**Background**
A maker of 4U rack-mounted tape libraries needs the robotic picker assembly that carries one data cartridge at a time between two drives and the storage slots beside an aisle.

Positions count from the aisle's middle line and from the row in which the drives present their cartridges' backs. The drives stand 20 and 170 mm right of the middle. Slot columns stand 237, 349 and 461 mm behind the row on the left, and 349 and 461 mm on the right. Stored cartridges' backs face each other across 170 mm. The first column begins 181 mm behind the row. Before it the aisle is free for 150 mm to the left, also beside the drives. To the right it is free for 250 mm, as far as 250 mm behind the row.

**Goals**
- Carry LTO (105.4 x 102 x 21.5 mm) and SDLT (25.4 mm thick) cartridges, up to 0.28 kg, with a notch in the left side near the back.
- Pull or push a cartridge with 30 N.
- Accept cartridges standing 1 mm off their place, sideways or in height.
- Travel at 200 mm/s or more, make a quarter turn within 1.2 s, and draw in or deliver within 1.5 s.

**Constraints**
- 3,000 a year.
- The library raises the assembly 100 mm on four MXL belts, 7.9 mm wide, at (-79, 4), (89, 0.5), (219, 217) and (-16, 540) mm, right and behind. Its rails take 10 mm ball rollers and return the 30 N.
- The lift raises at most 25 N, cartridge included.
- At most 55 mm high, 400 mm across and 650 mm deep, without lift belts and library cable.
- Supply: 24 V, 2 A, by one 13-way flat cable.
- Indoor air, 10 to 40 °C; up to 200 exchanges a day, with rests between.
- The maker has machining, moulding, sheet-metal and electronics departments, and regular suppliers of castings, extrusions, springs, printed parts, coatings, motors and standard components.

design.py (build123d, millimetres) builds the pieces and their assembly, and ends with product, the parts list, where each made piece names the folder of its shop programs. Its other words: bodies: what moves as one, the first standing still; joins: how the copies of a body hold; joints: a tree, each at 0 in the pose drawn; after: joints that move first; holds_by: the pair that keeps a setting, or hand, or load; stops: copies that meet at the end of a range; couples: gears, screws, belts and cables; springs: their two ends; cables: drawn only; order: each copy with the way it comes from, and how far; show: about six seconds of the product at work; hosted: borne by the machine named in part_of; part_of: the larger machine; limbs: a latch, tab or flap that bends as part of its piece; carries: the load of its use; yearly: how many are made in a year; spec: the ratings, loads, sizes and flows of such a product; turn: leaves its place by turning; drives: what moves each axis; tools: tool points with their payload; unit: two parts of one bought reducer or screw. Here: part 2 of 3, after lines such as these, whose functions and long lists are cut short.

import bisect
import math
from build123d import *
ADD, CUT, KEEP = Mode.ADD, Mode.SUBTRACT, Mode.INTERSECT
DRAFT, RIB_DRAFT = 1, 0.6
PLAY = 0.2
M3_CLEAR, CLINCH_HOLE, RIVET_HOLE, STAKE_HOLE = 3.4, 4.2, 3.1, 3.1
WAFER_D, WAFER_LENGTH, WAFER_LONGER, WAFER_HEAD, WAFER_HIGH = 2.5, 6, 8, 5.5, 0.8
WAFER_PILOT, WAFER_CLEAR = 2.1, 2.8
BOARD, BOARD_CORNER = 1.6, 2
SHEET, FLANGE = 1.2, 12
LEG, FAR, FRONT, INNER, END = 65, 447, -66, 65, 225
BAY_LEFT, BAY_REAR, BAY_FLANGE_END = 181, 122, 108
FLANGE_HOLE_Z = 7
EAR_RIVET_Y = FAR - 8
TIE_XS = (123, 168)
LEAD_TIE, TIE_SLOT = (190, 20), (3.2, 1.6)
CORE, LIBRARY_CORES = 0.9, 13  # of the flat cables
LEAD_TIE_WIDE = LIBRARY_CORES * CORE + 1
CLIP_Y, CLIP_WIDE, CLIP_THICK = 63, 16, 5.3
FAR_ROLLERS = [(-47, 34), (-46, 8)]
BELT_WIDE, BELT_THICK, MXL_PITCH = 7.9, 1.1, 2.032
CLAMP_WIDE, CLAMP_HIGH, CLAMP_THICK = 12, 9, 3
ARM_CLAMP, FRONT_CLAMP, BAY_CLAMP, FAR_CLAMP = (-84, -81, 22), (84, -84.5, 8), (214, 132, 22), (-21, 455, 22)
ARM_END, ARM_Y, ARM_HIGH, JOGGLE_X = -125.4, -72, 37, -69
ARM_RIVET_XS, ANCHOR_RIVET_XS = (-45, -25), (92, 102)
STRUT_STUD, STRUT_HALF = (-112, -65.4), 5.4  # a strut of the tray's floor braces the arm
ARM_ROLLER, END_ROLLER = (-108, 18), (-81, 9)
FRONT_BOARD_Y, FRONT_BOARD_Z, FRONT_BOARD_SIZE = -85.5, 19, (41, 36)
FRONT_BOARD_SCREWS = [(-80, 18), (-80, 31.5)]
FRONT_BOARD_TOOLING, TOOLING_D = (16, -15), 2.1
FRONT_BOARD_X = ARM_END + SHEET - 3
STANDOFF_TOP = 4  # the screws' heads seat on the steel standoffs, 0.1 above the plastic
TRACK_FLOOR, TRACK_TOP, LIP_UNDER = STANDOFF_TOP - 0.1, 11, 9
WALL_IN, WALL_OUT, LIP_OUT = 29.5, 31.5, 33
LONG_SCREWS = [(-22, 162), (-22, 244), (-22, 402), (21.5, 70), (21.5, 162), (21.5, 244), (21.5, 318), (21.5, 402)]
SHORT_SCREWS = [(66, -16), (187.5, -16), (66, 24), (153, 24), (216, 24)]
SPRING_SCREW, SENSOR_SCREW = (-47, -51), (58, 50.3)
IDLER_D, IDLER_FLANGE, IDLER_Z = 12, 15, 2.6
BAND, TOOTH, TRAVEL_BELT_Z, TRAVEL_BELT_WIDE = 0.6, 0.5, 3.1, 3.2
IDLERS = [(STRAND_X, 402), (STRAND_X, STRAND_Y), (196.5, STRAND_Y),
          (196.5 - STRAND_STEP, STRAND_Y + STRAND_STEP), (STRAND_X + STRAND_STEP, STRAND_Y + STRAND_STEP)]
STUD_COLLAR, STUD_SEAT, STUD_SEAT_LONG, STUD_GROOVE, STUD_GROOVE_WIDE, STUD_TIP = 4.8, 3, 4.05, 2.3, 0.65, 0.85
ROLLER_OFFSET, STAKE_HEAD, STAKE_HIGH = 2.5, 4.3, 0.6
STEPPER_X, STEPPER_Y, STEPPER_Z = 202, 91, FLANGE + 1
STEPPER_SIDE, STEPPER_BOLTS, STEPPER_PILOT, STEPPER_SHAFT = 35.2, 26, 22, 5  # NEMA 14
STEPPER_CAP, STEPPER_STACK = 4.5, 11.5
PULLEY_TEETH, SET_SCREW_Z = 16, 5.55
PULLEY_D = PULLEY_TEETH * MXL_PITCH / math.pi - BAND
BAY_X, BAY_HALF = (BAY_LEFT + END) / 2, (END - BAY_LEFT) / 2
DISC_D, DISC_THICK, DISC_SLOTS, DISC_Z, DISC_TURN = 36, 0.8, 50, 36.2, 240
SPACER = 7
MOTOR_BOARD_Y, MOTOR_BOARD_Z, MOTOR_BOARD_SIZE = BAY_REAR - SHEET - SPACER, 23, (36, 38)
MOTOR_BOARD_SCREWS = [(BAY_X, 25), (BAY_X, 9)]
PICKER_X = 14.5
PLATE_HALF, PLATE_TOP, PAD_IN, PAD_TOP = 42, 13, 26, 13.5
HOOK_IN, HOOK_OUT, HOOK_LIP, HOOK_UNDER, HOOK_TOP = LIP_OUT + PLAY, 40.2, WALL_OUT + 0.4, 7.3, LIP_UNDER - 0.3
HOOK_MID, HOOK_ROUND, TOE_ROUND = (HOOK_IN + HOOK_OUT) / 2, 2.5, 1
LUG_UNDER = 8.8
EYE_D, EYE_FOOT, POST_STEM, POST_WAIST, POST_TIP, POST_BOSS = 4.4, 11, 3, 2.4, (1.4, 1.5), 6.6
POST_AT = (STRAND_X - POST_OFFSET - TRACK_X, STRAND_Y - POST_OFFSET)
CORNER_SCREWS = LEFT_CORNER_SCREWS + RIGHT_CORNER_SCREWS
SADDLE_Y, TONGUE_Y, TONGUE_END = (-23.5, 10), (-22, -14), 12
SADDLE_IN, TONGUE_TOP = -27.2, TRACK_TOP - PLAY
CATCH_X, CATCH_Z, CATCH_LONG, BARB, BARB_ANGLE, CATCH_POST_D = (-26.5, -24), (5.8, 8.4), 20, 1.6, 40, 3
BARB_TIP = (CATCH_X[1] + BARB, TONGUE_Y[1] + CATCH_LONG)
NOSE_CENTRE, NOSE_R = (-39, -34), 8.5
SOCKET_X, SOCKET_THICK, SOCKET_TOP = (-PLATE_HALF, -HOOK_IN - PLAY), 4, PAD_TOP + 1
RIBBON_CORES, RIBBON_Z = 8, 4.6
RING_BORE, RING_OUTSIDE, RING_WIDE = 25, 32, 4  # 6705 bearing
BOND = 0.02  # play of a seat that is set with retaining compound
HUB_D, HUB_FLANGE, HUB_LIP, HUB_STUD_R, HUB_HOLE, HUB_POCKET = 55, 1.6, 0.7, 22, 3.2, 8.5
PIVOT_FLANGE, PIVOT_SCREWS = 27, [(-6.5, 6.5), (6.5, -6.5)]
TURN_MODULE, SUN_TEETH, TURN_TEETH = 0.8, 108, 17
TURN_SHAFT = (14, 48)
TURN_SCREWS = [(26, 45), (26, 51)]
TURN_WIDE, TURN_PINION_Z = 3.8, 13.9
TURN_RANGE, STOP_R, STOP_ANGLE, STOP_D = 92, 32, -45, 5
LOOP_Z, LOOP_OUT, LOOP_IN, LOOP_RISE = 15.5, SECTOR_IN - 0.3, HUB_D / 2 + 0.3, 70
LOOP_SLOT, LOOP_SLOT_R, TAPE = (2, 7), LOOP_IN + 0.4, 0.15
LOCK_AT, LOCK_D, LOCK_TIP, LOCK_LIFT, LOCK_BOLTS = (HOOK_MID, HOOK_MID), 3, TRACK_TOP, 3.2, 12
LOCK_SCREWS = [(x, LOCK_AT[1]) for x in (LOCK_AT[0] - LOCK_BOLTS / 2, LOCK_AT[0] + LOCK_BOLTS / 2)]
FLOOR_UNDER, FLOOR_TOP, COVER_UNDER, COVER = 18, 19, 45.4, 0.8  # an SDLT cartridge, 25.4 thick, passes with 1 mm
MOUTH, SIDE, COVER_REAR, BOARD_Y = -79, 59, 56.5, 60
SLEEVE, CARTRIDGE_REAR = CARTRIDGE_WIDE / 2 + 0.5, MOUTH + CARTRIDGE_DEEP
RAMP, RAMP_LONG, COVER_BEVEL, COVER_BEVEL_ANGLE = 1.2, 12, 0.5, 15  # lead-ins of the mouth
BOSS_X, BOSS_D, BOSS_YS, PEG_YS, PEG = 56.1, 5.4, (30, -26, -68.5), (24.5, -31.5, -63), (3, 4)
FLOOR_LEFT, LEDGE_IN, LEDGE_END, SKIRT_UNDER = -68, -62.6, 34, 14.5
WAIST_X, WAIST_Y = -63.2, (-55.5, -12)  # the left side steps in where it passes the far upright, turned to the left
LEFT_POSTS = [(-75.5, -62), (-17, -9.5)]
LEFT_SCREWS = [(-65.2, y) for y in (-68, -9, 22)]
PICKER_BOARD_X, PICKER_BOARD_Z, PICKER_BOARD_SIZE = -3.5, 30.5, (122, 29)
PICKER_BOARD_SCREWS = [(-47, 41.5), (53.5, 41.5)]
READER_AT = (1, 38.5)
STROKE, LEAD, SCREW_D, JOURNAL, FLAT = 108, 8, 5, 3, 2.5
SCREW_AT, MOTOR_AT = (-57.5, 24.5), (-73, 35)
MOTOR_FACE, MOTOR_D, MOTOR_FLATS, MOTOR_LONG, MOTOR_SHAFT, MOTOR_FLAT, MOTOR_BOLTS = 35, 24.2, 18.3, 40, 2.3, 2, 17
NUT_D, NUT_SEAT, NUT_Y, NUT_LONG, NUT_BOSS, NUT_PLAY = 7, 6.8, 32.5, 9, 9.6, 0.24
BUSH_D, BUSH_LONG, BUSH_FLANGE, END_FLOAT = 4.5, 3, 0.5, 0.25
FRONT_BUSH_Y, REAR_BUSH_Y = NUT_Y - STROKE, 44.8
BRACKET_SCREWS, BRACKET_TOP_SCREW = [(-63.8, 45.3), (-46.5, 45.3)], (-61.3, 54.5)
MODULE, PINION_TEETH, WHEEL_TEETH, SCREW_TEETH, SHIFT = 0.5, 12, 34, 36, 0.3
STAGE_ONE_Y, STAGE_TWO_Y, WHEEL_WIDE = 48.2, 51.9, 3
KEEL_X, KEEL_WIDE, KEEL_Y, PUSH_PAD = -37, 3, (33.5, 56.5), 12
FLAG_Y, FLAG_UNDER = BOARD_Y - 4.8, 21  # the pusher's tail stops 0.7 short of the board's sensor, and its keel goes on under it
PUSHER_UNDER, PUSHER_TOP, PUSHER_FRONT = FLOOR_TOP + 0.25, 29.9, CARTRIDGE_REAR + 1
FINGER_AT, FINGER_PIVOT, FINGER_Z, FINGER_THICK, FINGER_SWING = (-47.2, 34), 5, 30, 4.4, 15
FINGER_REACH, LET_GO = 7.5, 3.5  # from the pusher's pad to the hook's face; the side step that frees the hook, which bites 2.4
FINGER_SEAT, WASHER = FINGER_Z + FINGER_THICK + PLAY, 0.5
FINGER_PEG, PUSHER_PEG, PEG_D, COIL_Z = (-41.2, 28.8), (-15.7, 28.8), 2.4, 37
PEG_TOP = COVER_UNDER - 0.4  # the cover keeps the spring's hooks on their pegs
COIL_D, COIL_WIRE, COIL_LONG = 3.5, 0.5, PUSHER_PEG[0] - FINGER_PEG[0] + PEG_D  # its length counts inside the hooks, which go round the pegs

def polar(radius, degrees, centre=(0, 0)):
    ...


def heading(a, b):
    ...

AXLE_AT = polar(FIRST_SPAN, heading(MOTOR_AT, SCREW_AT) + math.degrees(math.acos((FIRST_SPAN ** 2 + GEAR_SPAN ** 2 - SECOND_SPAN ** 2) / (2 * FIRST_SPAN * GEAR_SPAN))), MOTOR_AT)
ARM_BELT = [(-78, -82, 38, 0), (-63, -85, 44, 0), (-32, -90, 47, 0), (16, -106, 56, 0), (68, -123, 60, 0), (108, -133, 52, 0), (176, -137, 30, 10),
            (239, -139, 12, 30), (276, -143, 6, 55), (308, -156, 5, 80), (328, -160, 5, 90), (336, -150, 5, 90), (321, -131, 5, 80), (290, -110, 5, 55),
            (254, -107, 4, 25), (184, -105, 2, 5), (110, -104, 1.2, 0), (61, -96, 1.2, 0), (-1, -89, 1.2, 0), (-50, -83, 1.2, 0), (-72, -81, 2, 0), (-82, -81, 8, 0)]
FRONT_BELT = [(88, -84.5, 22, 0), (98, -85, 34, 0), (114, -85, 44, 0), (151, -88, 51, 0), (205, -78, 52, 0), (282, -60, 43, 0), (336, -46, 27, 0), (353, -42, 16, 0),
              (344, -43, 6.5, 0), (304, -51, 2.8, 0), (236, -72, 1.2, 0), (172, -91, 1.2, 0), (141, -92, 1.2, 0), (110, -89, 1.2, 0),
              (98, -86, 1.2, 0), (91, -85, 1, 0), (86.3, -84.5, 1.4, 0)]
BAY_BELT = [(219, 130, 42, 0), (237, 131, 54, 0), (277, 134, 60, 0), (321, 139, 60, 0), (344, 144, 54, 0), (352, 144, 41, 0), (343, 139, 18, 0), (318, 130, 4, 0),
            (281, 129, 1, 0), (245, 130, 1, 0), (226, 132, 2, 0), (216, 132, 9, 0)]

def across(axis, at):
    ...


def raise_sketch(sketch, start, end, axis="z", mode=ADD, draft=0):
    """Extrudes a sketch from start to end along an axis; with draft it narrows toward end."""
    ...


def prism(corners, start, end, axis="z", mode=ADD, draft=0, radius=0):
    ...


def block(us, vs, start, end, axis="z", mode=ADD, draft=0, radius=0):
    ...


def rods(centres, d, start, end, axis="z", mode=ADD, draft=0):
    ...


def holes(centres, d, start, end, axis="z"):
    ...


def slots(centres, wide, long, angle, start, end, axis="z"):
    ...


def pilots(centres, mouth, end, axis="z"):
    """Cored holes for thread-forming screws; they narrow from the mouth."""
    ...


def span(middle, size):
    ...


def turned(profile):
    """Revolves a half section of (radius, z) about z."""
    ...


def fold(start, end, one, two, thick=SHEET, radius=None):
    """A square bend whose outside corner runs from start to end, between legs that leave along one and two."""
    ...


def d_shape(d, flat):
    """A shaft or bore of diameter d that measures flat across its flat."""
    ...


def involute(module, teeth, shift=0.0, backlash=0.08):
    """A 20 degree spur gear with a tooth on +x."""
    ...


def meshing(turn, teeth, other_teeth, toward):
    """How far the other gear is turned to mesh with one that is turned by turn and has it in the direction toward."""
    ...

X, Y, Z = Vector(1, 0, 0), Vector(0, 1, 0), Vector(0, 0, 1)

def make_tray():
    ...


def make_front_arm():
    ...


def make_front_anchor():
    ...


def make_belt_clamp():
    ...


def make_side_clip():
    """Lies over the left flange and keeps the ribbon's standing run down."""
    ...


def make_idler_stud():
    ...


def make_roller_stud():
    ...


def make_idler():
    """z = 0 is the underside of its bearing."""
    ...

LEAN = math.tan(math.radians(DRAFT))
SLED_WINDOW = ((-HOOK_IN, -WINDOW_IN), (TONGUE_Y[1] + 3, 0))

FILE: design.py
def make_ribbon_sled():
    """Goes along the long track with the carriage, waits in the corner when the carriage takes the short track, and turns the ribbon after it"""
    top, fence_x = PLATE_TOP - PLAY, NOSE_CENTRE[0] - NOSE_R
    with BuildPart() as sled:
        (front, rear), face = SADDLE_Y, -WALL_IN + PLAY
        block((fence_x, SADDLE_IN), SADDLE_Y, TRACK_TOP, top)
        prism([(face, front + 3), (face + 0.8, front), (SADDLE_IN, front), (SADDLE_IN, rear), (face + 0.8, rear), (face, rear - 3)], LUG_UNDER, TRACK_TOP)
        prism([(SADDLE_IN, TONGUE_Y[0]), (TONGUE_END - 2, TONGUE_Y[0]), (TONGUE_END, TONGUE_Y[0] + 1), (TONGUE_END, TONGUE_Y[1] - 1),
               (TONGUE_END - 2, TONGUE_Y[1]), (SADDLE_IN, TONGUE_Y[1])], LUG_UNDER, TONGUE_TOP)
        prism([(TONGUE_END - 3, TONGUE_TOP), (TONGUE_END, TONGUE_TOP - 0.8), (TONGUE_END, TONGUE_TOP)], *TONGUE_Y, "y", CUT)
        # The catch clicks past a post of the corner, and holds about 2 N against the ribbon's pull of 0.3 N while the sled waits.
        flank = BARB / math.tan(math.radians(BARB_ANGLE))
        block((SADDLE_IN, CATCH_X[1]), TONGUE_Y, CATCH_Z[0], LUG_UNDER)
        prism([(CATCH_X[0], TONGUE_Y[1]), (CATCH_X[1], TONGUE_Y[1]), (CATCH_X[1], BARB_TIP[1] - flank), BARB_TIP, (CATCH_X[1], BARB_TIP[1] + flank),
               (CATCH_X[0], BARB_TIP[1] + flank)], *CATCH_Z)
        prism([(-HOOK_IN, front + 3), (-HOOK_IN - 0.6, front), (-HOOK_IN - 2, front), (-HOOK_IN - 2, rear), (-HOOK_IN - 0.6, rear), (-HOOK_IN, rear - 3)], TRACK_TOP, HOOK_UNDER, draft=DRAFT)
        block((-HOOK_IN - 1, -HOOK_LIP), (SLED_WINDOW[1][0] + 0.3, SLED_WINDOW[1][1] - 0.3), HOOK_UNDER, HOOK_TOP)
        block(*SLED_WINDOW, TRACK_TOP, top, mode=CUT)
        with BuildSketch() as fence:
            SlotArc(Wire([Edge.make_line((fence_x, SADDLE_Y[1] - 1), (fence_x, NOSE_CENTRE[1])), *CenterArc(NOSE_CENTRE, NOSE_R, 180, 58, mode=Mode.PRIVATE).edges()]), 2)
        raise_sketch(fence.sketch, top, RIBBON_Z, draft=DRAFT)
    return sled.part


RESTRAINT = 0.8


def make_restraint():
    """Holds the ribbon's socket against the carriage"""
    face, top = -PLATE_HALF - SOCKET_THICK - RESTRAINT, SOCKET_TOP + RESTRAINT
    with BuildPart() as restraint:
        block((SOCKET_X[0], SOCKET_X[1] + 0.2), (face + 2 * RESTRAINT, -HOOK_IN + 0.3), SOCKET_TOP, top)
        fold((SOCKET_X[0], face, top), (SOCKET_X[1] + 0.2, face, top), Y, -Z, RESTRAINT)
        block((SOCKET_X[0], SOCKET_X[1] + 0.2), (6, top - 2 * RESTRAINT), face, face + RESTRAINT, "y")
        holes([(-HOOK_MID, -HOOK_MID)], WAFER_CLEAR, SOCKET_TOP, top)
    return restraint.part


# Turntable

HUB_STUDS = [polar(HUB_STUD_R, 90 + 120 * k) for k in range(3)]
# Two more studs in the floor meet the carriage's post at the ends of the turn; the controller finds its zero there.
STOP_STUDS = [polar(STOP_R, STOP_ANGLE + side * (TURN_RANGE + 2 * math.degrees(math.asin((STOP_D + 3) / 4 / STOP_R)))) for side in (-1, 1)]


def make_hub():
    """Holds the outer ring against the picker's floor, which is z = 0. Its rim is the drum of the turn loop, and its nuts lie in pockets"""
    bore, under = (RING_OUTSIDE + BOND) / 2, -RING_WIDE - HUB_LIP
    with BuildPart() as hub:
        turned([(bore + 0.3, 0), (HUB_D / 2, 0), (HUB_D / 2, under), (bore - 1, under), (bore - 1, -RING_WIDE), (bore, -RING_WIDE), (bore, -0.3)])
        holes(HUB_STUDS, HUB_POCKET, under, -HUB_FLANGE)
        holes(HUB_STUDS, HUB_HOLE, -HUB_FLANGE, 0)
    return hub.part


PIVOT_LONG, PIVOT_HEAD = FLOOR_UNDER - PLATE_TOP, 0.8


def make_pivot():
    """Carries the inner ring under its flange, and is screwed to the carriage"""
    seat = (RING_BORE - BOND) / 2
    with BuildPart() as pivot:
        turned([(0, 0), (seat - 0.4, 0), (seat, 0.4), (seat, PIVOT_LONG), (PIVOT_FLANGE / 2, PIVOT_LONG), (PIVOT_FLANGE / 2, PIVOT_LONG + PIVOT_HEAD),
                (0, PIVOT_LONG + PIVOT_HEAD)])
        holes(PIVOT_SCREWS, 3, 0, PIVOT_LONG + PIVOT_HEAD)
        holes([POST_AT], POST_BOSS + PLAY, 0, PIVOT_LONG + PIVOT_HEAD)
    return pivot.part


def spur_gear(module, teeth, shift, wide, bore):
    with BuildPart() as gear:
        extrude(involute(module, teeth, shift), wide)
        extrude(bore, wide, mode=CUT)
    return gear.part


def make_turn_pinion():
    return spur_gear(TURN_MODULE, TURN_TEETH, 0, TURN_WIDE, d_shape(JOURNAL + 2 * BOND, FLAT + 2 * BOND))


# Picker

def left_edge(out, rear, slide=0):
    """The floor's left edge from rear to the mouth, or a line that lies further out; slide leaves the wall room to go onto the lead screw's end."""
    front, back = WAIST_Y[0] + out - slide, WAIST_Y[1] - out
    return [(x - out, y) for x, y in [(FLOOR_LEFT, rear), (FLOOR_LEFT, back), (WAIST_X, back), (WAIST_X, front), (FLOOR_LEFT, front), (FLOOR_LEFT, MOUTH)]]


def make_picker_floor():
    thick, lip, rear = FLOOR_TOP - FLOOR_UNDER, span(0, 2 * (SLEEVE + RAMP)), BOARD_Y - 0.5
    with BuildPart() as floor:
        prism([(lip[0] - 1.5, MOUTH), (lip[0] - 1.5, MOUTH + 3.5), (lip[0], MOUTH + 3.5), (lip[0], MOUTH + 2 * thick),
               (lip[1], MOUTH + 2 * thick), (lip[1], MOUTH + 3.5),
               (lip[1] + 1.5, MOUTH + 3.5), (lip[1] + 1.5, MOUTH), (SIDE + 0.5, MOUTH), (SIDE + 0.5, rear), (-46.5, rear), (-46.5, 51), *left_edge(0, 51, BUSH_LONG + 1)],
              FLOOR_UNDER, FLOOR_TOP)
        fold((lip[0], MOUTH, FLOOR_TOP), (lip[1], MOUTH, FLOOR_TOP), Y, -Z, thick)
        block(lip, (FLOOR_TOP - 5, FLOOR_TOP - 2 * thick), MOUTH, MOUTH + thick, "y")
        holes([(-42.5, -70), (36.5, -70)], 5.5, FLOOR_UNDER, FLOOR_TOP)
        block(span(KEEL_X, KEEL_WIDE + PLAY), (KEEL_Y[0] - STROKE - 0.5, KEEL_Y[1]), FLOOR_UNDER, FLOOR_TOP, mode=CUT)
        holes([(0, 0)], PIVOT_FLANGE + 3, FLOOR_UNDER, FLOOR_TOP)
        holes([*HUB_STUDS, *STOP_STUDS], 3, FLOOR_UNDER, FLOOR_TOP)
        holes([*LEFT_SCREWS, *BRACKET_SCREWS, *((BOSS_X, y) for y in BOSS_YS)], WAFER_CLEAR, FLOOR_UNDER, FLOOR_TOP)
        # The turn motor slides in from the rear with its pinion, and its mesh is set in the screws' play
        slots([(TURN_SHAFT[0], TURN_SHAFT[1] + 9.7)], 4.2, 24.2, 90, FLOOR_UNDER, FLOOR_TOP)
        holes(TURN_SCREWS, 2.6, FLOOR_UNDER, FLOOR_TOP)
        holes([LOCK_AT], M3_CLEAR, FLOOR_UNDER, FLOOR_TOP)
        holes(LOCK_SCREWS, 2.4, FLOOR_UNDER, FLOOR_TOP)
        slots([polar(LOOP_SLOT_R, LOOP_RISE)], *LOOP_SLOT, LOOP_RISE + 90, FLOOR_UNDER, FLOOR_TOP)
    return floor.part


def make_cover():
    top, tab_face = COVER_UNDER + COVER, -SIDE - 2 * COVER
    with BuildPart() as cover:
        with BuildSketch(across("z", COVER_UNDER)):
            Polygon((-SLEEVE, MOUTH), (SLEEVE, MOUTH), (SLEEVE, -74.5), (SIDE, -74.5), (SIDE, 43.5), (51.5, 43.5), (51.5, COVER_REAR),
                    (-65, COVER_REAR + 1.5), (-65, 43.5), (-SIDE, 43.5), (-SIDE, -75.5), (-SLEEVE, -75.5), align=None)
            with Locations((READER_AT[0], COVER_REAR)):
                Rectangle(17, 23, mode=CUT)
            for side in (-1, 1):
                SlotArc(ThreePointArc((side * 60, -46.5), (side * 54, -46.3), (side * 49.5, -47.8), mode=Mode.PRIVATE), 4, mode=CUT)
                with Locations(*((side * BOSS_X, y) for y in PEG_YS)):
                    Rectangle(PEG[0] + 0.3, PEG[1] + 0.5, mode=CUT)
                with Locations(*((side * BOSS_X, y) for y in BOSS_YS)):
                    Circle(WAFER_CLEAR / 2, mode=CUT)
                with Locations((side * BOSS_X, -58.5)):
                    Circle(0.8, mode=CUT)
            with Locations(BRACKET_TOP_SCREW):
                Circle(WAFER_CLEAR / 2, mode=CUT)
        extrude(amount=COVER)
        run = COVER_BEVEL / math.tan(math.radians(COVER_BEVEL_ANGLE))
        prism([(MOUTH, COVER_UNDER), (MOUTH + run, COVER_UNDER), (MOUTH, COVER_UNDER + COVER_BEVEL)], -SIDE, SIDE, "x", CUT)
        # Two tabs hang over the posts of the left wall.
        for y0, y1 in LEFT_POSTS:
            fold((tab_face, y0, top), (tab_face, y1, top), X, -Z, COVER)
            prism([(y0, top - 2 * COVER), (y1, top - 2 * COVER), (y1 - 1, top - 6.5), (y0 + 1, top - 6.5)], tab_face, tab_face + COVER, "x")
    return cover.part


RAIL_OUT, RAIL_UNDER, RAIL_FLANGE, RAIL_END, LEDGE_TOP = -57.9, 36.4, COVER_UNDER - 2, 44.4, 21
LEAD_SLOT_Y, LEAD_SLOT_UNDER = (37.6, 42.2), COVER_UNDER - 2.7
RAIL_BOSS_UNDER, PILOT_TOP, WALL_MIDDLE = COVER_UNDER - 6.2, 24.6, (FLOOR_TOP + COVER_UNDER) / 2
POST_SECTION = [(LEDGE_IN - 2.2, FLOOR_TOP), (LEDGE_IN - 0.2, FLOOR_TOP), (LEDGE_IN, 31.8), (RAIL_OUT - 0.1, 37.8), (RAIL_OUT, RAIL_FLANGE),
                (RAIL_OUT, COVER_UNDER), (-SIDE - 0.1, COVER_UNDER), (-SIDE - 0.6, COVER_UNDER - 0.5), (-SIDE - 0.75, 38.3), (LEDGE_IN - 2, 32.4)]


def wall_post(section, y0, y1):
    """A post of the left wall: it steps out round the nut, and its ends are drafted."""
    with BuildPart() as post:
        prism(section, y0, y1, "y")
        block((-100, 0), (y0, y1), FLOOR_TOP, COVER_UNDER, mode=KEEP, draft=RIB_DRAFT)
    return post.part


def wall_pegs(side):
    for y in PEG_YS:
        block(span(side * BOSS_X, PEG[0]), span(y, PEG[1]), COVER_UNDER, COVER_UNDER + COVER + 0.2)


def make_left_wall():
    rail_start, ledge_in, root = LEFT_POSTS[0][0] + 0.3, LEDGE_IN - 0.2, (LEDGE_IN - 4, LEDGE_IN - 0.5)
    guide = [(-SLEEVE - RAMP * (1 - (rail_start - MOUTH) / RAMP_LONG), rail_start), (-SLEEVE, MOUTH + RAMP_LONG), (-SLEEVE, RAIL_END)]
    with BuildPart() as frame:
        # Ledge with its skirt and screw bosses, and the plate for the lead screw's front bush, which leads the cartridge in
        prism([(ledge_in, MOUTH), (ledge_in, LEDGE_END), *left_edge(2, LEDGE_END)], FLOOR_TOP, LEDGE_TOP)
        prism([*left_edge(2, LEDGE_END), *left_edge(PLAY, LEDGE_END)[::-1]], FLOOR_TOP, SKIRT_UNDER, draft=DRAFT)
        rods(LEFT_SCREWS, 5, FLOOR_TOP, 24, draft=DRAFT)
        prism([(root[0], MOUTH), (-SLEEVE - RAMP, MOUTH), (-SLEEVE - 0.7, FRONT_BUSH_Y + 0.05), (root[1], FRONT_BUSH_Y + 0.05), (root[1], FRONT_BUSH_Y + 5), (root[0], FRONT_BUSH_Y + 5)],
              FLOOR_TOP, PUSHER_TOP - PLAY, draft=RIB_DRAFT)
        for y0, y1 in LEFT_POSTS:
            add(wall_post(POST_SECTION, y0, y1))

        # Top rail: its web guides the cartridge, and a slot under the cover keeps the reach motor's leads in front of the gears.
        prism([*guide, (RAIL_OUT, RAIL_END), (RAIL_OUT, rail_start)], RAIL_FLANGE, COVER_UNDER)
        prism([*guide, *((x - 2, y) for x, y in guide[::-1])], RAIL_FLANGE, RAIL_UNDER, draft=DRAFT)
        block((-SIDE, -SLEEVE + 1), LEAD_SLOT_Y, COVER_UNDER, LEAD_SLOT_UNDER, mode=CUT, draft=DRAFT)
        rods([(-BOSS_X, y) for y in BOSS_YS], BOSS_D, COVER_UNDER, RAIL_BOSS_UNDER, draft=DRAFT)
        wall_pegs(-1)

        pilots([(-BOSS_X, y) for y in BOSS_YS], COVER_UNDER, RAIL_BOSS_UNDER)
        pilots(LEFT_SCREWS, FLOOR_TOP, PILOT_TOP)
        holes([SCREW_AT], BUSH_D - 0.03, MOUTH, FRONT_BUSH_Y + 0.1, "y")
    return frame.part


BOARD_PILOT = BOARD_Y + BOARD - WAFER_LONGER - 0.8


def make_right_wall():
    boss_x, boss_z = PICKER_BOARD_SCREWS[1]
    guide = [(SLEEVE, BOARD_Y), (SLEEVE, MOUTH + RAMP_LONG), (SLEEVE + RAMP, MOUTH)]
    with BuildPart() as frame:
        prism([*guide, (SIDE, MOUTH), (SIDE, 43.5), (boss_x + 3, 43.5), (boss_x + 3, BOARD_Y)], RAIL_FLANGE, COVER_UNDER)
        prism([*guide, *((x + 2.4, y) for x, y in guide[::-1])], RAIL_FLANGE, FLOOR_TOP, draft=RIB_DRAFT)
        rods([(BOSS_X, y) for y in BOSS_YS], BOSS_D, RAIL_FLANGE, FLOOR_TOP, draft=RIB_DRAFT)
        block(span(boss_x, 6), (BOARD_Y - 9, BOARD_Y), COVER_UNDER, boss_z - 3, draft=RIB_DRAFT)
        wall_pegs(1)
        for mouth in (FLOOR_TOP, COVER_UNDER):
            pilots([(BOSS_X, y) for y in BOSS_YS], mouth, WALL_MIDDLE)
        pilots([PICKER_BOARD_SCREWS[1]], BOARD_Y, BOARD_PILOT, "y")
    return frame.part


BRACKET_STEP, BRACKET_PLATE = -64.6, 3
BRACKET_ARM = ((BRACKET_STEP + 0.3, -48), (COVER_UNDER - 5.2, COVER_UNDER))
BRACKET_ARM_Y = STAGE_ONE_Y + WHEEL_WIDE + 0.5
MOTOR_SCREWS = [(MOTOR_AT[0], MOTOR_AT[1] + side * MOTOR_BOLTS / 2) for side in (-1, 1)]
AXLE_D, AXLE_LONG = 2, 18
AXLE_Y = BOARD_Y - 0.1 - AXLE_LONG  # the board shuts the axle in


def make_motor_bracket():
    """Carries the reach motor, the compound gear's axle, the lead screw's rear bush and the board's left end."""
    rear, beam, motor_z = REAR_BUSH_Y + BRACKET_PLATE, span(PICKER_BOARD_SCREWS[0][0], 7), MOTOR_AT[1]
    shoulder, foot_top, skirt_in = motor_z + 4.3, 25.5, FLOOR_LEFT - PLAY
    step = [(BRACKET_STEP, MOTOR_FACE), (BRACKET_STEP + LEAN * (rear - MOTOR_FACE), rear)]
    with BuildPart() as bracket:
        prism([(BRACKET_STEP - 1, FLOOR_TOP), (beam[1], FLOOR_TOP), (beam[1], COVER_UNDER), (beam[0], COVER_UNDER), (beam[0], shoulder), (BRACKET_STEP - 1, shoulder)],
              REAR_BUSH_Y, rear, "y")
        block((BRACKET_STEP - 1, SCREW_AT[0] - NUT_BOSS / 2 - PLAY), (26.5, shoulder), REAR_BUSH_Y, MOTOR_FACE, "y", draft=DRAFT)
        rods([AXLE_AT], 5.4, REAR_BUSH_Y, AXLE_Y - 1.5, "y", draft=DRAFT)
        for x, y in BRACKET_SCREWS:
            block(span(x, 5.4), (FLOOR_TOP, foot_top), REAR_BUSH_Y, y - 2.5, "y")
        prism([*step, (-80, rear), (-80, MOTOR_FACE)], 0, 50, mode=CUT)
        with BuildPart():
            block((skirt_in - 0.6, BRACKET_STEP + 1), (FLOOR_TOP, foot_top), MOTOR_FACE, rear, "y", draft=RIB_DRAFT)
            prism([*step, (0, rear), (0, MOTOR_FACE)], 0, 50, mode=CUT)
        block(beam, (PICKER_BOARD_SCREWS[0][1] - 3.5, COVER_UNDER), rear, BOARD_Y, "y", draft=RIB_DRAFT)
        block(*BRACKET_ARM, BRACKET_ARM_Y, BOARD_Y - 2.5, "y", draft=RIB_DRAFT)
        prism([(BRACKET_STEP + 0.1, 26.8), (BRACKET_STEP + 0.1, motor_z + 4), (BRACKET_STEP - 0.6, motor_z + 4), (BRACKET_STEP - 0.6, motor_z + 11.6), (-78, motor_z + 11.6),
               (-82.2, motor_z + 6), (-82.2, motor_z - 6), (-77, motor_z - 12), (skirt_in - 4, motor_z - 13), (skirt_in - 4, SKIRT_UNDER),
               (skirt_in, SKIRT_UNDER), (skirt_in, FLOOR_TOP), (BRACKET_STEP - 0.6, FLOOR_TOP), (BRACKET_STEP - 0.6, 26.8)], MOTOR_FACE, MOTOR_FACE + BRACKET_PLATE, "y")
        block((skirt_in - 2.2, skirt_in), (SKIRT_UNDER, 23), MOTOR_FACE + BRACKET_PLATE, rear - 0.8, "y", draft=DRAFT)
        holes([MOTOR_AT], 6.3, MOTOR_FACE, MOTOR_FACE + BRACKET_PLATE, "y")
        # The motor comes out through this slot, with its magnet and pinion on.
        block((-90, MOTOR_AT[0]), span(MOTOR_AT[1], MOTOR_SHAFT + 0.5), MOTOR_FACE, MOTOR_FACE + BRACKET_PLATE, "y", CUT)
        holes(MOTOR_SCREWS, WAFER_CLEAR, MOTOR_FACE, MOTOR_FACE + BRACKET_PLATE, "y")
        holes([SCREW_AT], BUSH_D - 0.03, REAR_BUSH_Y, rear, "y")
        holes([AXLE_AT], AXLE_D + 0.02, AXLE_Y, rear, "y")
        pilots([PICKER_BOARD_SCREWS[0]], BOARD_Y, REAR_BUSH_Y, "y")
        pilots(BRACKET_SCREWS, FLOOR_TOP, PILOT_TOP)
        pilots([BRACKET_TOP_SCREW], COVER_UNDER, BRACKET_ARM[1][0])
    return bracket.part


def make_motor_pinion():
    return spur_gear(MODULE, PINION_TEETH, SHIFT, WHEEL_WIDE, d_shape(MOTOR_SHAFT + 2 * BOND, MOTOR_FLAT + 2 * BOND))


def make_compound_gear():
    with BuildPart() as gear:
        extrude(involute(MODULE, WHEEL_TEETH, -SHIFT), WHEEL_WIDE)
        extrude(involute(MODULE, PINION_TEETH, SHIFT), STAGE_TWO_Y - STAGE_ONE_Y + WHEEL_WIDE + 0.4)
        Hole((AXLE_D + 0.15) / 2)
    return gear.part


def make_screw_gear():
    """Its hub reaches forward beside the compound gear, and spreads the torque over the screw's flat."""
    with BuildPart() as gear:
        extrude(involute(MODULE, SCREW_TEETH, -SHIFT), WHEEL_WIDE)
        rods([(0, 0)], 5.6, 0, STAGE_ONE_Y - STAGE_TWO_Y, draft=DRAFT)
        raise_sketch(d_shape(JOURNAL + 0.04, FLAT + 0.04), STAGE_ONE_Y - STAGE_TWO_Y, WHEEL_WIDE, mode=CUT)
    return gear.part


SPRING_ARM = heading(FINGER_AT, FINGER_PEG)
FINGER_STOP = polar(3.7, SPRING_ARM + 90, FINGER_PEG)
PIVOT_CORE, PIVOT_CORE_TOP = 5, 28


def make_pusher():
    """Pushes the cartridge with a pad that lies in line with its keel, so the keel, in the floor's slot, bears only the nut's offset. The board's sensor sees its tail"""
    rib_top, nut_rear, pad, tail, right = 26, NUT_Y + NUT_LONG, span(KEEL_X, PUSH_PAD), span(KEEL_X, KEEL_WIDE + 0.6), PUSHER_PEG[0] + 2.2
    with BuildPart() as pusher:
        prism([(-SLEEVE, PUSHER_FRONT), (pad[0] - 1, PUSHER_FRONT), (pad[0], CARTRIDGE_REAR), (pad[1], CARTRIDGE_REAR), (pad[1] + 1, PUSHER_FRONT), (right, PUSHER_FRONT),
               (right, 33), (tail[1] + 3, nut_rear), (tail[1], nut_rear + 5), (tail[1], KEEL_Y[1]), (tail[0], KEEL_Y[1]), (tail[0], nut_rear), (-SLEEVE, nut_rear)],
              PUSHER_UNDER, rib_top, draft=DRAFT)
        for pocket in ([(-51.6, 26), (-38, 26), (-38, 39.7), (-47.2, 39.7), (-51.6, 35.5)], [(-36, 26), (-17.2, 26), (-17.2, 32.5), (-33, 39.7), (-36, 39.7)]):
            prism(pocket, rib_top, PUSHER_UNDER + 2, mode=CUT, draft=DRAFT)
        block(pad, (FLAG_Y, BOARD_Y), rib_top, FLAG_UNDER, mode=CUT, draft=DRAFT)
        block(span(SCREW_AT[0], NUT_BOSS), (NUT_Y, nut_rear), PUSHER_UNDER, PUSHER_TOP, draft=RIB_DRAFT)
        block((-32, right - 0.2), (PUSHER_FRONT + 0.15, PUSHER_FRONT + 1.95), rib_top, COVER_UNDER - 0.4, draft=RIB_DRAFT)
        block(span(KEEL_X, KEEL_WIDE), KEEL_Y, FLOOR_UNDER + 0.1, PUSHER_UNDER)
        rods([FINGER_AT], 7.8, PUSHER_UNDER + 2, PUSHER_TOP, draft=DRAFT)
        rods([FINGER_AT], PIVOT_CORE, PUSHER_UNDER, PIVOT_CORE_TOP, mode=CUT, draft=DRAFT)
        rods([FINGER_AT], FINGER_PIVOT, PUSHER_TOP, FINGER_SEAT)
        with BuildSketch() as stop:
            SlotArc(Edge.make_line(FINGER_STOP, polar(3, SPRING_ARM + 90, FINGER_STOP)), 3.3)
        raise_sketch(stop.sketch, PUSHER_UNDER + 2, FINGER_Z + FINGER_THICK, draft=DRAFT)
        block(span(PUSHER_PEG[0], 2.8), (PUSHER_FRONT + 1, PUSHER_PEG[1] + 1.6), rib_top, COIL_Z - 2.2, draft=RIB_DRAFT)
        rods([PUSHER_PEG], PEG_D, COIL_Z - 2.2, PEG_TOP, draft=RIB_DRAFT)
        pilots([FINGER_AT], FINGER_SEAT, PIVOT_CORE_TOP)
        holes([SCREW_AT], NUT_SEAT, NUT_Y, nut_rear, "y")
    return pusher.part


def make_finger():
    """The cartridge's corner turns it aside, and it drops into the side notch; its pivot lies inboard of the hook, so a pull tightens it.
    To let go, the carriage steps toward the finger's side at full reach, where the cartridge is 6 mm clear of the mouth"""
    inside, outside, notch = -SLEEVE - 0.1, -SLEEVE - 3.2, CARTRIDGE_REAR - FINGER_REACH
    top = FINGER_Z + FINGER_THICK
    with BuildPart() as finger:
        prism([(FINGER_AT[0] - 2, FINGER_AT[1] + 2.5), (outside, FINGER_AT[1] - 5.5), (outside, notch), (inside - 2.2, notch - 7), (inside - 1, notch - 7),
               (inside + 3, notch - 1), (inside + 3, notch), (inside, notch), (inside, FINGER_AT[1] - 8), (FINGER_AT[0] + 1, FINGER_AT[1] - 3)], FINGER_Z, top, draft=DRAFT)
        rods([FINGER_AT], FINGER_PIVOT + 4, FINGER_Z, top, draft=DRAFT)
        with BuildSketch() as tail:
            SlotArc(Edge.make_line(FINGER_AT, FINGER_PEG), 4.4)
        raise_sketch(tail.sketch, FINGER_Z, top, draft=DRAFT)
        rods([FINGER_PEG], PEG_D, top, PEG_TOP, draft=RIB_DRAFT)
        holes([FINGER_AT], FINGER_PIVOT + 0.25, FINGER_Z, top)
    return finger.part


def make_finger_spring():
    return ring(COIL_D - 2 * COIL_WIRE, COIL_D, COIL_LONG)


# Circuit boards: the origin is the middle, and the top side looks along +z.

def board(size, screws, d):
    with BuildPart() as blank:
        with BuildSketch():
            RectangleRounded(*size, BOARD_CORNER)
            with Locations(*screws):
                Circle(d / 2, mode=CUT)
        extrude(amount=BOARD)
    return blank.part


FRONT_BOARD_HOLES = [(FRONT_BOARD_Y - y, z - FRONT_BOARD_Z) for y, z in FRONT_BOARD_SCREWS]
MOTOR_BOARD_HOLES = [(x - BAY_X, z - MOTOR_BOARD_Z) for x, z in MOTOR_BOARD_SCREWS]
PICKER_BOARD_HOLES = [(x - PICKER_BOARD_X, z - PICKER_BOARD_Z) for x, z in PICKER_BOARD_SCREWS]


def make_front_board():
    with BuildPart() as blank:
        add(board(FRONT_BOARD_SIZE, FRONT_BOARD_HOLES, 3.2))
        holes([FRONT_BOARD_TOOLING], TOOLING_D, 0, BOARD)
    return blank.part


def make_motor_board():
    return board(MOTOR_BOARD_SIZE, MOTOR_BOARD_HOLES, 3.2)


def make_picker_board():
    return board(PICKER_BOARD_SIZE, PICKER_BOARD_HOLES, 2.7)


# Bought parts

def ring(bore, outside, high):
    with BuildPart() as tube:
        turned([(bore / 2, 0), (outside / 2, 0), (outside / 2, high), (bore / 2, high)])
    return tube.part

def screw(d, length, head, high):
    with BuildPart() as bolt:
        rods([(0, 0)], head, 0, high)
        fillet(bolt.edges().sort_by(Axis.Z)[-1], high * 0.55)
        rods([(0, 0)], d, 0, -length)
        with BuildSketch(across("z", high)):
            RegularPolygon(d * 0.42, 6)
        extrude(amount=-high * 0.6, mode=CUT)
    return bolt.part


def make_set_screw():
    with BuildPart() as grub:
        turned([(0, -4), (1.15, -4), (1.5, -3.65), (1.5, 0), (0, 0)])
        with BuildSketch():
            RegularPolygon(1.5 / 2, 6, major_radius=False)
        extrude(amount=-1.5, mode=CUT)
    return grub.part


def make_rivet(grip):
    with BuildPart() as rivet:
        rods([(0, 0)], 3, 0, -grip)
        for z, way in [(0, 1), (-grip, -1)]:
            with BuildSketch(Plane.XZ):
                with BuildLine():
                    Polyline((2.6, z), (0, z), (0, z + way * 1.8))
                    TangentArc((0, z + way * 1.8), (2.6, z), tangent=(1, 0))
                make_face()
            revolve(axis=Axis.Z)
    return rivet.part


def make_clinch_nut():
    with BuildPart() as nut:
        turned([(1.5, -0.9), (2.1, -0.9), (2.1, 0), (3.15, 0), (3.15, 1.5), (1.5, 1.5)])
    return nut.part


def make_clinch_stud():
    with BuildPart() as pin:
        rods([(0, 0)], 3, 0, 5)
    return pin.part


def hexagon(high):
    """An M3 nut or spacer."""
    with BuildPart() as nut:
        with BuildSketch():
            RegularPolygon(5.5 / 2, 6, major_radius=False)
            Circle(1.5, mode=CUT)
        extrude(amount=high)
    return nut.part


def make_e_clip(groove, outside, thick):
    with BuildPart() as clip:
        with BuildSketch():
            Circle(outside / 2)
            Circle(groove / 2, mode=CUT)
            Polygon((0, -0.41 * groove), (outside / 2, -0.56 * groove), (outside / 2, 0.56 * groove), (0, 0.41 * groove), align=None, mode=CUT)
        extrude(amount=thick)
    return clip.part


def make_outer_ring():
    with BuildPart() as outer:
        turned([(2.7, 0.3), (4.1, 0.3), (4.1, 0), (5, 0), (5, 4), (4.1, 4), (4.1, 3.7), (2.7, 3.7)])
    return outer.part


def make_bush():
    with BuildPart() as bush:
        turned([(JOURNAL / 2 + 0.02, -BUSH_FLANGE), (2.9, -BUSH_FLANGE), (2.9, 0), (BUSH_D / 2, 0), (BUSH_D / 2, BUSH_LONG), (JOURNAL / 2 + 0.02, BUSH_LONG)])
    return bush.part


def stepper_slice(high, corner):
    with BuildPart() as body:
        with BuildSketch() as square:
            Rectangle(STEPPER_SIDE, STEPPER_SIDE)
            chamfer(square.vertices(), corner)
            fillet(square.vertices(), 2)
            Circle(STEPPER_SHAFT / 2 + 0.03, mode=CUT)
        extrude(amount=high)
    return body.part


def make_stepper_front():
    with BuildPart() as cap:
        add(stepper_slice(STEPPER_CAP, 3))
        add(ring(STEPPER_SHAFT + 0.06, STEPPER_PILOT, 2).moved(Pos(0, 0, -2)))
        with GridLocations(STEPPER_BOLTS, STEPPER_BOLTS, 2, 2):
            Hole(3 / 2)
    return cap.part


def make_stepper_rear():
    with BuildPart() as cap:
        add(stepper_slice(STEPPER_CAP, 3))
        chamfer(cap.faces().sort_by(Axis.Z)[-1].outer_wire().edges(), 0.8)
        with Locations((0, 0, STEPPER_CAP)), GridLocations(STEPPER_BOLTS, STEPPER_BOLTS, 2, 2):
            Hole(2.2, 1.5)
    return cap.part


def make_stepper_rotor():
    low, high = TRAVEL_BELT_Z - 0.9 - STEPPER_Z, DISC_Z + DISC_THICK + 4.5 - STEPPER_Z
    with BuildPart() as shaft:
        raise_sketch(Rot(0, 0, DISC_TURN) * d_shape(STEPPER_SHAFT, STEPPER_SHAFT - 0.5), low, high)
        rods([(0, 0)], STEPPER_SHAFT, -2.2, DISC_Z - 1 - STEPPER_Z)
    return shaft.part


def make_motor_pulley():
    """Has no lower flange, so that it comes down into the belt's loop."""
    with BuildPart() as pulley:
        with BuildSketch():
            Circle(PULLEY_D / 2)
            with PolarLocations(PULLEY_D / 2, PULLEY_TEETH):
                Circle(0.55, mode=CUT)
        extrude(amount=TRAVEL_BELT_WIDE + 0.4)
        rods([(0, 0)], 13, TRAVEL_BELT_WIDE + 0.4, 7.5)
        holes([(0, 0)], STEPPER_SHAFT + 0.02, 0, 7.5)
        holes([(0, SET_SCREW_Z)], 3, 0, 7, "x")
    return pulley.part


def make_travel_belt():
    """One MXL belt runs from the stepper through both tracks; its teeth are drawn on the straights, and where it rides on them."""
    wheels = [(*at, IDLER_D / 2 + TOOTH, 1) for at in IDLERS[:3]] + [(STEPPER_X, STEPPER_Y, PULLEY_D / 2, 1)] + [(*at, IDLER_D / 2, -1) for at in IDLERS[3:]]

    def runs(outward):
        for (x0, y0, r0, s0), (x1, y1, r1, s1) in zip(wheels, wheels[1:] + wheels[:1]):
            a, b = s0 * (r0 + BAND / 2) + outward, s1 * (r1 + BAND / 2) + outward
            normal = heading((x0, y0), (x1, y1)) - math.degrees(math.asin((b - a) / math.dist((x0, y0), (x1, y1)))) - 90
            yield Vector(polar(a, normal, (x0, y0))), Vector(polar(b, normal, (x1, y1)))

    with BuildPart() as belt:
        with BuildSketch():
            for outward, mode in [(BAND / 2, ADD), (-BAND / 2, CUT)]:
                straights = list(runs(outward))
                with BuildLine():
                    for (a, b), (after, _) in zip(straights, straights[1:] + straights[:1]):
                        along = (b - a).normalized()
                        starts = [a + along * (5 + k * MXL_PITCH) for k in range(int(((b - a).length - 10) / MXL_PITCH))] if mode == CUT else []
                        Polyline(a, *(p + along * u + Z.cross(along) * v for p in starts for u, v in [(0, 0), (0.55, TOOTH), (1.1, 0)]), b)
                        TangentArc(b, after, tangent=along)
                make_face(mode=mode)
            step = math.degrees(MXL_PITCH / (IDLER_D / 2 + TOOTH + BAND / 2))
            for centre, start, count in zip(IDLERS, (0, 180, 270), (11, 6, 6)):
                with Locations(centre), PolarLocations(IDLER_D / 2, count, start, count * step):
                    Polygon((0, -0.3), (TOOTH + 0.1, -0.55), (TOOTH + 0.1, 0.55), (0, 0.3), align=None)
        extrude(amount=TRAVEL_BELT_WIDE)
    return belt.part


def make_belt_eye():
    """Its welded foot tapers out along the belt's back, and so bends round the corner idler with it"""
    back, toe = EYE_D / 2, EYE_FOOT / 2
    with BuildPart() as eye:
        with BuildSketch():
            with BuildLine():
                Polyline((back, 0), (back + 1, back - 0.9), (toe, back - 0.3), (toe, back), (0, back))
                mirror(about=Plane.YZ)
                CenterArc((0, 0), back, 180, 180)
            make_face()
            Circle(POST_WAIST / 2 + 0.03, mode=CUT)
        extrude(amount=TRAVEL_BELT_WIDE)
    return eye.part


def lift_belt(rows, clamp, side):
    """An endless MXL belt, slack, with its teeth inside and the clamp screw's hole punched through it."""
    x, y, z = clamp[0] + side * BELT_THICK / 2, clamp[1], clamp[2]
    low, high = span(z, CLAMP_HIGH)
    rows = [(x, y, high, 0), (x, y, high + 2, 0), *rows, *([(x, y, low - 2, 0)] if low > 10 else []), (x, y, low, 0)]
    marks = [0]
    for a, b in zip(rows, rows[1:]):
        marks.append(marks[-1] + math.dist(a[:3], b[:3]))
    path = Edge.make_spline([row[:3] for row in rows], [Z, Z], parameters=marks, scale=False).geom_adaptor()
    sections, teeth = [], round(marks[-1] / MXL_PITCH)
    for step in range(2 * teeth + 1):
        mark, back, front = marks[-1] * step / (2 * teeth), -BELT_THICK / 2, BELT_THICK / 2 - TOOTH * (step % 2)
        k = min(bisect.bisect(marks, mark), len(rows) - 1)
        tilt = rows[k - 1][3] + (rows[k][3] - rows[k - 1][3]) * (mark - marks[k - 1]) / (marks[k] - marks[k - 1])
        along, wide = Vector(path.DN(mark, 1)).normalized(), Vector(0, *polar(1, tilt))
        corners = [(u * BELT_WIDE / 2, -v) for u, v in [(-1, back), (1, back), (1, front), (-1, front)]]
        sections.append(Plane(Vector(path.Value(mark)), wide - along * wide.dot(along), along) * Wire.make_polygon(corners))
    slack = Solid.make_loft(sections, ruled=True)
    with BuildPart() as belt:
        block(span(y, BELT_WIDE), (low, high), *span(x, BELT_THICK), "x")
        holes([(y, z)], 3.2, *span(x, BELT_THICK), "x")
        add(slack)
    return belt.part


def make_disc_fork():
    """Slotted optical switch; its foot is at y = 0, and its beam stays on the disc's slots wherever the stepper is set."""
    with BuildPart() as fork:
        block(span(0, 5), span(0, 5.2), 0, -6, "y")
        block(span(0, 5), span(0, 2.2), -1.8, -6, "y", CUT)
    return fork.part


def make_home_sensor():
    """Reflective switch that sees the heel of the carriage's pale hook pass, 0.8 away."""
    with BuildPart() as sensor:
        block(span(0, 10), (-8, 4), 0, 2, radius=1)
        block(span(0, 10), (-8, -3.5), 2, 5.8, radius=1)
        Hole(3.2 / 2)
    return sensor.part


def make_ribbon_socket():
    with BuildPart() as socket:
        block(SOCKET_X, (-PLATE_HALF - SOCKET_THICK, -PLATE_HALF), RIBBON_Z - PLAY, SOCKET_TOP)
        chamfer(socket.edges().filter_by(Axis.X).group_by(Axis.Z)[-1].sort_by(Axis.Y)[0], 0.6)
        block(SOCKET_X, (-PLATE_HALF, -HOOK_IN), PAD_TOP, SOCKET_TOP)
        holes([(-HOOK_MID, -HOOK_MID)], WAFER_CLEAR, PAD_TOP, SOCKET_TOP)
    return socket.part


def make_cable_tie():
    """Goes round the harness and through a slot in the inner flange."""
    with BuildPart() as tie:
        block((INNER - 6.8, INNER + 0.7), (5.5, FLANGE + 0.7), *span(0, 2.5), "x", radius=0.9)
        block((INNER - 6.1, INNER), (6.2, FLANGE), *span(0, 2.5), "x", CUT)
        block((INNER - 9.6, INNER - 6.4), (7, 10.4), *span(0, 4), "x")
    return tie.part


def make_lead_tie():
    """Straps the white cable to the back of the upright"""
    with BuildPart() as tie:
        block((-SHEET - 0.7, 1.7), span(0, LEAD_TIE_WIDE + 1.4), *span(0, 2.5), "x", radius=0.9)
        block((-SHEET, 1), span(0, LEAD_TIE_WIDE), *span(0, 2.5), "x", CUT)
        block((1.4, 4.6), (1.5, 4.9), *span(0, 4), "x")
    return tie.part


def make_lock_solenoid():
    """Its spring holds the bolt down in one of the carriage's hooks, at 0 and at 90 degrees each way, so that the bolt bears the finger's pull and not the turn motor"""
    with BuildPart() as frame:
        block(span(0, LOCK_BOLTS + 5), span(0, 9), 0, 3.5, radius=1)
        block(span(0, 8), span(0, 9), 3.5, 20, radius=0.8)
        holes([(0, 0)], LOCK_D + 0.06, 0, 20)
        holes([(0, 0)], 5, 4, 12 + LOCK_LIFT)
        holes([(x, 0) for x in span(0, LOCK_BOLTS)], 2, 0, 3.5)
    return frame.part


def make_lock_bolt():
    """Its cone draws the picker square"""
    stem, tip = LOCK_D / 2, LOCK_TIP - FLOOR_TOP
    with BuildPart() as bolt:
        turned([(0, tip), (stem - 0.6, tip), (stem, tip + 1), (stem, 4), (2.4, 4), (2.4, 12), (stem, 12), (stem, 20), (0, 20)])
    return bolt.part


def film(wide, long, radius):
    with BuildPart() as sticker:
        block(span(0, wide), span(0, long), 0, TAPE, radius=radius)
    return sticker.part


def make_slot_liner():
    """Is stuck on the picker's floor and turned into its slot, and keeps the turn loop off the steel edge"""
    wide, long = LOOP_SLOT
    with BuildPart() as liner:
        add(film(long + 4, wide + 4, 1))
        with BuildSketch():
            SlotOverall(long, wide)
        extrude(amount=FLOOR_UNDER - FLOOR_TOP)
        slots([(0, 0)], wide - 2 * TAPE, long - 2 * TAPE, 0, FLOOR_UNDER - FLOOR_TOP, TAPE)
    return liner.part


def make_library_plug():
    with BuildPart() as plug:
        block(span(0, LIBRARY_CORES + 2), (0, 7), 0, 2.5, radius=0.5)
    return plug.part


def motor_section(inset=0):
    with BuildSketch() as section:
        Circle(MOTOR_D / 2 - inset)
        Rectangle(MOTOR_FLATS - 2 * inset, MOTOR_D, mode=KEEP)
        fillet(section.vertices(), 1.5)
    return section.sketch


def make_reach_motor():
    """Size 290 brush motor; its face is z = 0."""
    with BuildPart() as can:
        extrude(motor_section(), -MOTOR_LONG)
        fillet(can.faces().sort_by(Axis.Z)[-1].edges(), 0.8)
        # The can is staked over its end plates.
        for side in (-1, 1):
            for z in (0, 2.5 - MOTOR_LONG):
                block((side * (MOTOR_FLATS / 2 - 0.7), side * MOTOR_FLATS), span(0, 6), z, z - 2.5, mode=CUT)
        rods([(0, 0)], 6.2, 0, 2)
        holes([(0, 0)], MOTOR_SHAFT + 0.04, -MOTOR_LONG, 2)
        holes([(0, side * MOTOR_BOLTS / 2) for side in (-1, 1)], 2.5, -4, 0)
    return can.part


def make_reach_motor_label():
    with BuildPart() as sticker:
        with BuildSketch(across("z", -6)):
            add(motor_section(-0.15))
            add(motor_section(), mode=CUT)
            with Locations((-5, 0)):
                Rectangle(MOTOR_D, 2 * MOTOR_D, align=(Align.MAX, Align.CENTER), mode=KEEP)
        extrude(amount=-26)
    return sticker.part


def make_reach_motor_cap():
    with BuildPart() as cap:
        raise_sketch(motor_section(0.2), -MOTOR_LONG, -MOTOR_LONG - 2.5)
        rods([(0, 0)], 8, -MOTOR_LONG - 2.5, -MOTOR_LONG - 4.5)
    return cap.part


def make_reach_rotor():
    with BuildPart() as shaft:
        rods([(0, 0)], MOTOR_SHAFT, -MOTOR_LONG + 0.5, STAGE_ONE_Y - MOTOR_FACE)
        raise_sketch(d_shape(MOTOR_SHAFT, MOTOR_FLAT), STAGE_ONE_Y - MOTOR_FACE, STAGE_ONE_Y + WHEEL_WIDE - MOTOR_FACE)
    return shaft.part


def make_reach_encoder():
    """Two Hall switches on a lug under the motor's upper screw, which is the origin."""
    with BuildPart() as head:
        block((-3, 7.5), span(0, 5.6), 0, WASHER, radius=0.8)
        block((4, 7.5), (-1.2, 2.8), WASHER, 7.5)
        Hole(2.7 / 2)
    return head.part


def make_lead_screw():
    """5 x 8 screw with machined journals, along z, which is the picker's y"""
    with BuildPart() as spindle:
        rods([(0, 0)], JOURNAL, FRONT_BUSH_Y - BUSH_LONG, STAGE_ONE_Y)
        rods([(0, 0)], SCREW_D, FRONT_BUSH_Y + BUSH_FLANGE + END_FLOAT, REAR_BUSH_Y - BUSH_FLANGE - END_FLOAT)
        raise_sketch(d_shape(JOURNAL, FLAT), STAGE_ONE_Y, STAGE_TWO_Y + WHEEL_WIDE + STUD_GROOVE_WIDE + STUD_TIP)
        add(ring(STUD_GROOVE, SCREW_D, STUD_GROOVE_WIDE).moved(Pos(0, 0, STAGE_TWO_Y + WHEEL_WIDE)), mode=CUT)
    return spindle.part


def make_lead_nut():
    """Its flange takes the push and three knurled barbs the pull; its play leaves the steering to the keel. It starts 1 mm back, clear of the front bush"""
    bore, crest = (SCREW_D + NUT_PLAY) / 2, NUT_D / 2
    with BuildPart() as nut:
        barbs = [corner for z in (1, 3, 5) for corner in [(crest - 0.35, z), (crest, z + 1.2), (crest, z + 2)]]
        turned([(bore, 1), *barbs, (crest - 0.35, 7), (crest, 8), (crest, NUT_LONG), (crest + 1, NUT_LONG), (crest + 1, NUT_LONG + 1), (bore, NUT_LONG + 1)])
    return nut.part


def make_turn_motor():
    """N20 worm gearmotor with encoder."""
    with BuildPart() as case:
        block((-6, 15), span(0, 12), 0, 12, radius=1)
        with BuildSketch(across("x", 15)):
            with Locations((0, 6)):
                Circle(6)
                Rectangle(12, 10, mode=KEEP)
        extrude(amount=15)
        block(span(0, 12), (0.5, 12), 30, 35, "x")
        rods([(0, 0)], 4, 0, -0.8)
        holes([(0, 0)], JOURNAL + 0.04, -0.8, 10)
        holes([(x - TURN_SHAFT[0], y - TURN_SHAFT[1]) for x, y in TURN_SCREWS], 2, 0, 4.5)
    return case.part


def make_turn_shaft():
    with BuildPart() as shaft:
        rods([(0, 0)], JOURNAL, -1.3, 9.9)
        raise_sketch(d_shape(JOURNAL, FLAT), -1.3, TURN_PINION_Z - FLOOR_TOP)
    return shaft.part


def make_reader():
    """Barcode camera; it looks out through the mouth."""
    with BuildPart() as camera:
        block(span(0, 14), span(0, 11), 0, -4, "y", radius=1)
        rods([(0, 0)], 9, -4, -8, "y")
        rods([(0, 0)], 7.5, -8, -13.5, "y")
        holes([(0, 0)], 5, -12.5, -13.5, "y")
    return camera.part


def at(x, y, z, facing=Z, spin=0):
    """Puts a part's origin at a point with its z axis facing a way, turned about that by spin."""
    first = Z if abs(facing.X) else X
    return Plane((x, y, z), first, facing).location * Rot(0, 0, spin)


PICKER = Pos(PICKER_X, 0, 0)
ROLLER_SEATS = [at(ARM_ROLLER[0], ARM_Y - SHEET, ARM_ROLLER[1], -Y), at(ARM_END + SHEET, *END_ROLLER, X), *(at(x, FAR, z, Y) for x, z in FAR_ROLLERS)]
CLAMPS = [(ARM_CLAMP, 1), (FRONT_CLAMP, 1), (BAY_CLAMP, 1), (FAR_CLAMP, -1)]
STEPPER = Pos(STEPPER_X, STEPPER_Y, STEPPER_Z)
SUN_SPIN = meshing(0, SUN_TEETH, TURN_TEETH, heading((0, 0), TURN_SHAFT))
WHEEL_SPIN = meshing(0, PINION_TEETH, WHEEL_TEETH, -heading(MOTOR_AT, AXLE_AT))
SCREW_SPIN = meshing(WHEEL_SPIN, PINION_TEETH, SCREW_TEETH, -heading(AXLE_AT, SCREW_AT))


def rearward(place, y, spin=0):
    return PICKER * at(place[0], y, place[1], Y, spin)


if __name__ == "__main__":
    m3x4, m3x5, m3x6, m3x8 = (screw(3, length, 5.6, 2.4) for length in (4, 5, 6, 8))
    button, wafer, m2x4, motor_screw = screw(3, 6, 5.7, 1.65), screw(WAFER_D, WAFER_LENGTH, WAFER_HEAD, WAFER_HIGH), screw(2, 4, 4, 1.6), screw(2.5, 6, 5, 2.1)
    short_standoff, track_standoff, spacer = ring(3, CLINCH_HOLE, 3), ring(3, CLINCH_HOLE, STANDOFF_TOP), hexagon(SPACER)
    rivet, ear_rivet, clinch_nut, clinch_stud, m3_nut = make_rivet(2 * SHEET), make_rivet(2 * SHEET + PLAY), make_clinch_nut(), make_clinch_stud(), hexagon(2.4)
    long_wafer = screw(WAFER_D, WAFER_LONGER, WAFER_HEAD, WAFER_HIGH)
    idler_stud, roller_stud, idler, e_clip = make_idler_stud(), make_roller_stud(), make_idler(), make_e_clip(STUD_GROOVE, 6, 0.6)
    belt_clamp, bush, tie = make_belt_clamp(), make_bush(), make_cable_tie()
    inner_ring, outer_ring, roller, label = ring(3, 5.2, 4), make_outer_ring(), ring(3, 10, 4), film(76.2, 25.4, 3)

    assembly = Compound(children=[
        Pos(0, 0, 0) * make_tray(),  # Tray-1
        *[at(side * LEG, EAR_RIVET_Y, FLANGE_HOLE_Z + 0.5, X * side) * ear_rivet for side in (-1, 1)],  # Ear rivet
        *[Pos(x, y, 0) * track_standoff for x, y in (*LONG_SCREWS, *SHORT_SCREWS, *CORNER_SCREWS, SPRING_SCREW, SENSOR_SCREW)],  # Track standoff
        *[at(x, BAY_REAR - SHEET, z, -Y) * spacer for x, z in MOTOR_BOARD_SCREWS],  # Spacer
        *[at(x, BAY_REAR, z, Y) * m3x4 for x, z in MOTOR_BOARD_SCREWS],  # Spacer screw
        at(-LEG + SHEET, CLIP_Y, FLANGE_HOLE_Z, X) * clinch_nut,  # Clip nut-1
        Pos(*STRUT_STUD, 0) * clinch_stud,  # Strut stud-1
        Pos(0, 0, 0) * make_front_arm(),  # Front arm-1
        at(ARM_CLAMP[0] - SHEET, *ARM_CLAMP[1:], -X) * clinch_nut,  # Arm clamp nut-1
        Pos(*STRUT_STUD, 2 * SHEET) * m3_nut,  # Strut nut-1
        Pos(0, 0, 0) * make_front_anchor(),  # Front anchor-1
        *[at(x, FRONT - SHEET, FLANGE_HOLE_Z, -Y) * rivet for x in (*ARM_RIVET_XS, *ANCHOR_RIVET_XS)],  # Rivet
        *[seat * roller_stud for seat in ROLLER_SEATS],  # Roller stud
        *[seat * Pos(0, 0, ROLLER_OFFSET) * roller for seat in ROLLER_SEATS],  # Guide roller
        *[seat * Pos(0, 0, ROLLER_OFFSET + STUD_SEAT_LONG) * e_clip for seat in ROLLER_SEATS],  # Roller clip
        *[at(ARM_END + SHEET, y, z, -X) * short_standoff for y, z in FRONT_BOARD_SCREWS],  # Front board standoff
        at(FRONT_BOARD_X, FRONT_BOARD_Y, FRONT_BOARD_Z, -X, -90) * make_front_board(),  # Front board-1
        *[at(FRONT_BOARD_X - BOARD, y, z, -X) * m3x5 for y, z in FRONT_BOARD_SCREWS],  # Front board screw
        Pos(-LEG, CLIP_Y, 0) * make_side_clip(),  # Side clip-1
        at(-LEG - CLIP_THICK, CLIP_Y, FLANGE_HOLE_Z, -X) * m3x8,  # Clip screw-1
        at(-LEG, 113, FLANGE_HOLE_Z, -X) * film(9, 36, 0.3),  # Wear tape-1
        at(43, 314, SHEET, Z, 90) * label,  # Label-1
        *[Pos(x, 0, 0) * tie for x in TIE_XS],  # Cable tie
        Pos(LEAD_TIE[0], BAY_REAR, LEAD_TIE[1]) * make_lead_tie(),  # Lead tie-1

        Pos(0, 0, 0) * lift_belt(ARM_BELT, *CLAMPS[0]),  # Arm lift belt-1
        Pos(0, 0, 0) * lift_belt(FRONT_BELT, *CLAMPS[1]),  # Front lift belt-1
        Pos(0, 0, 0) * lift_belt(BAY_BELT, *CLAMPS[2]),  # Motor lift belt-1
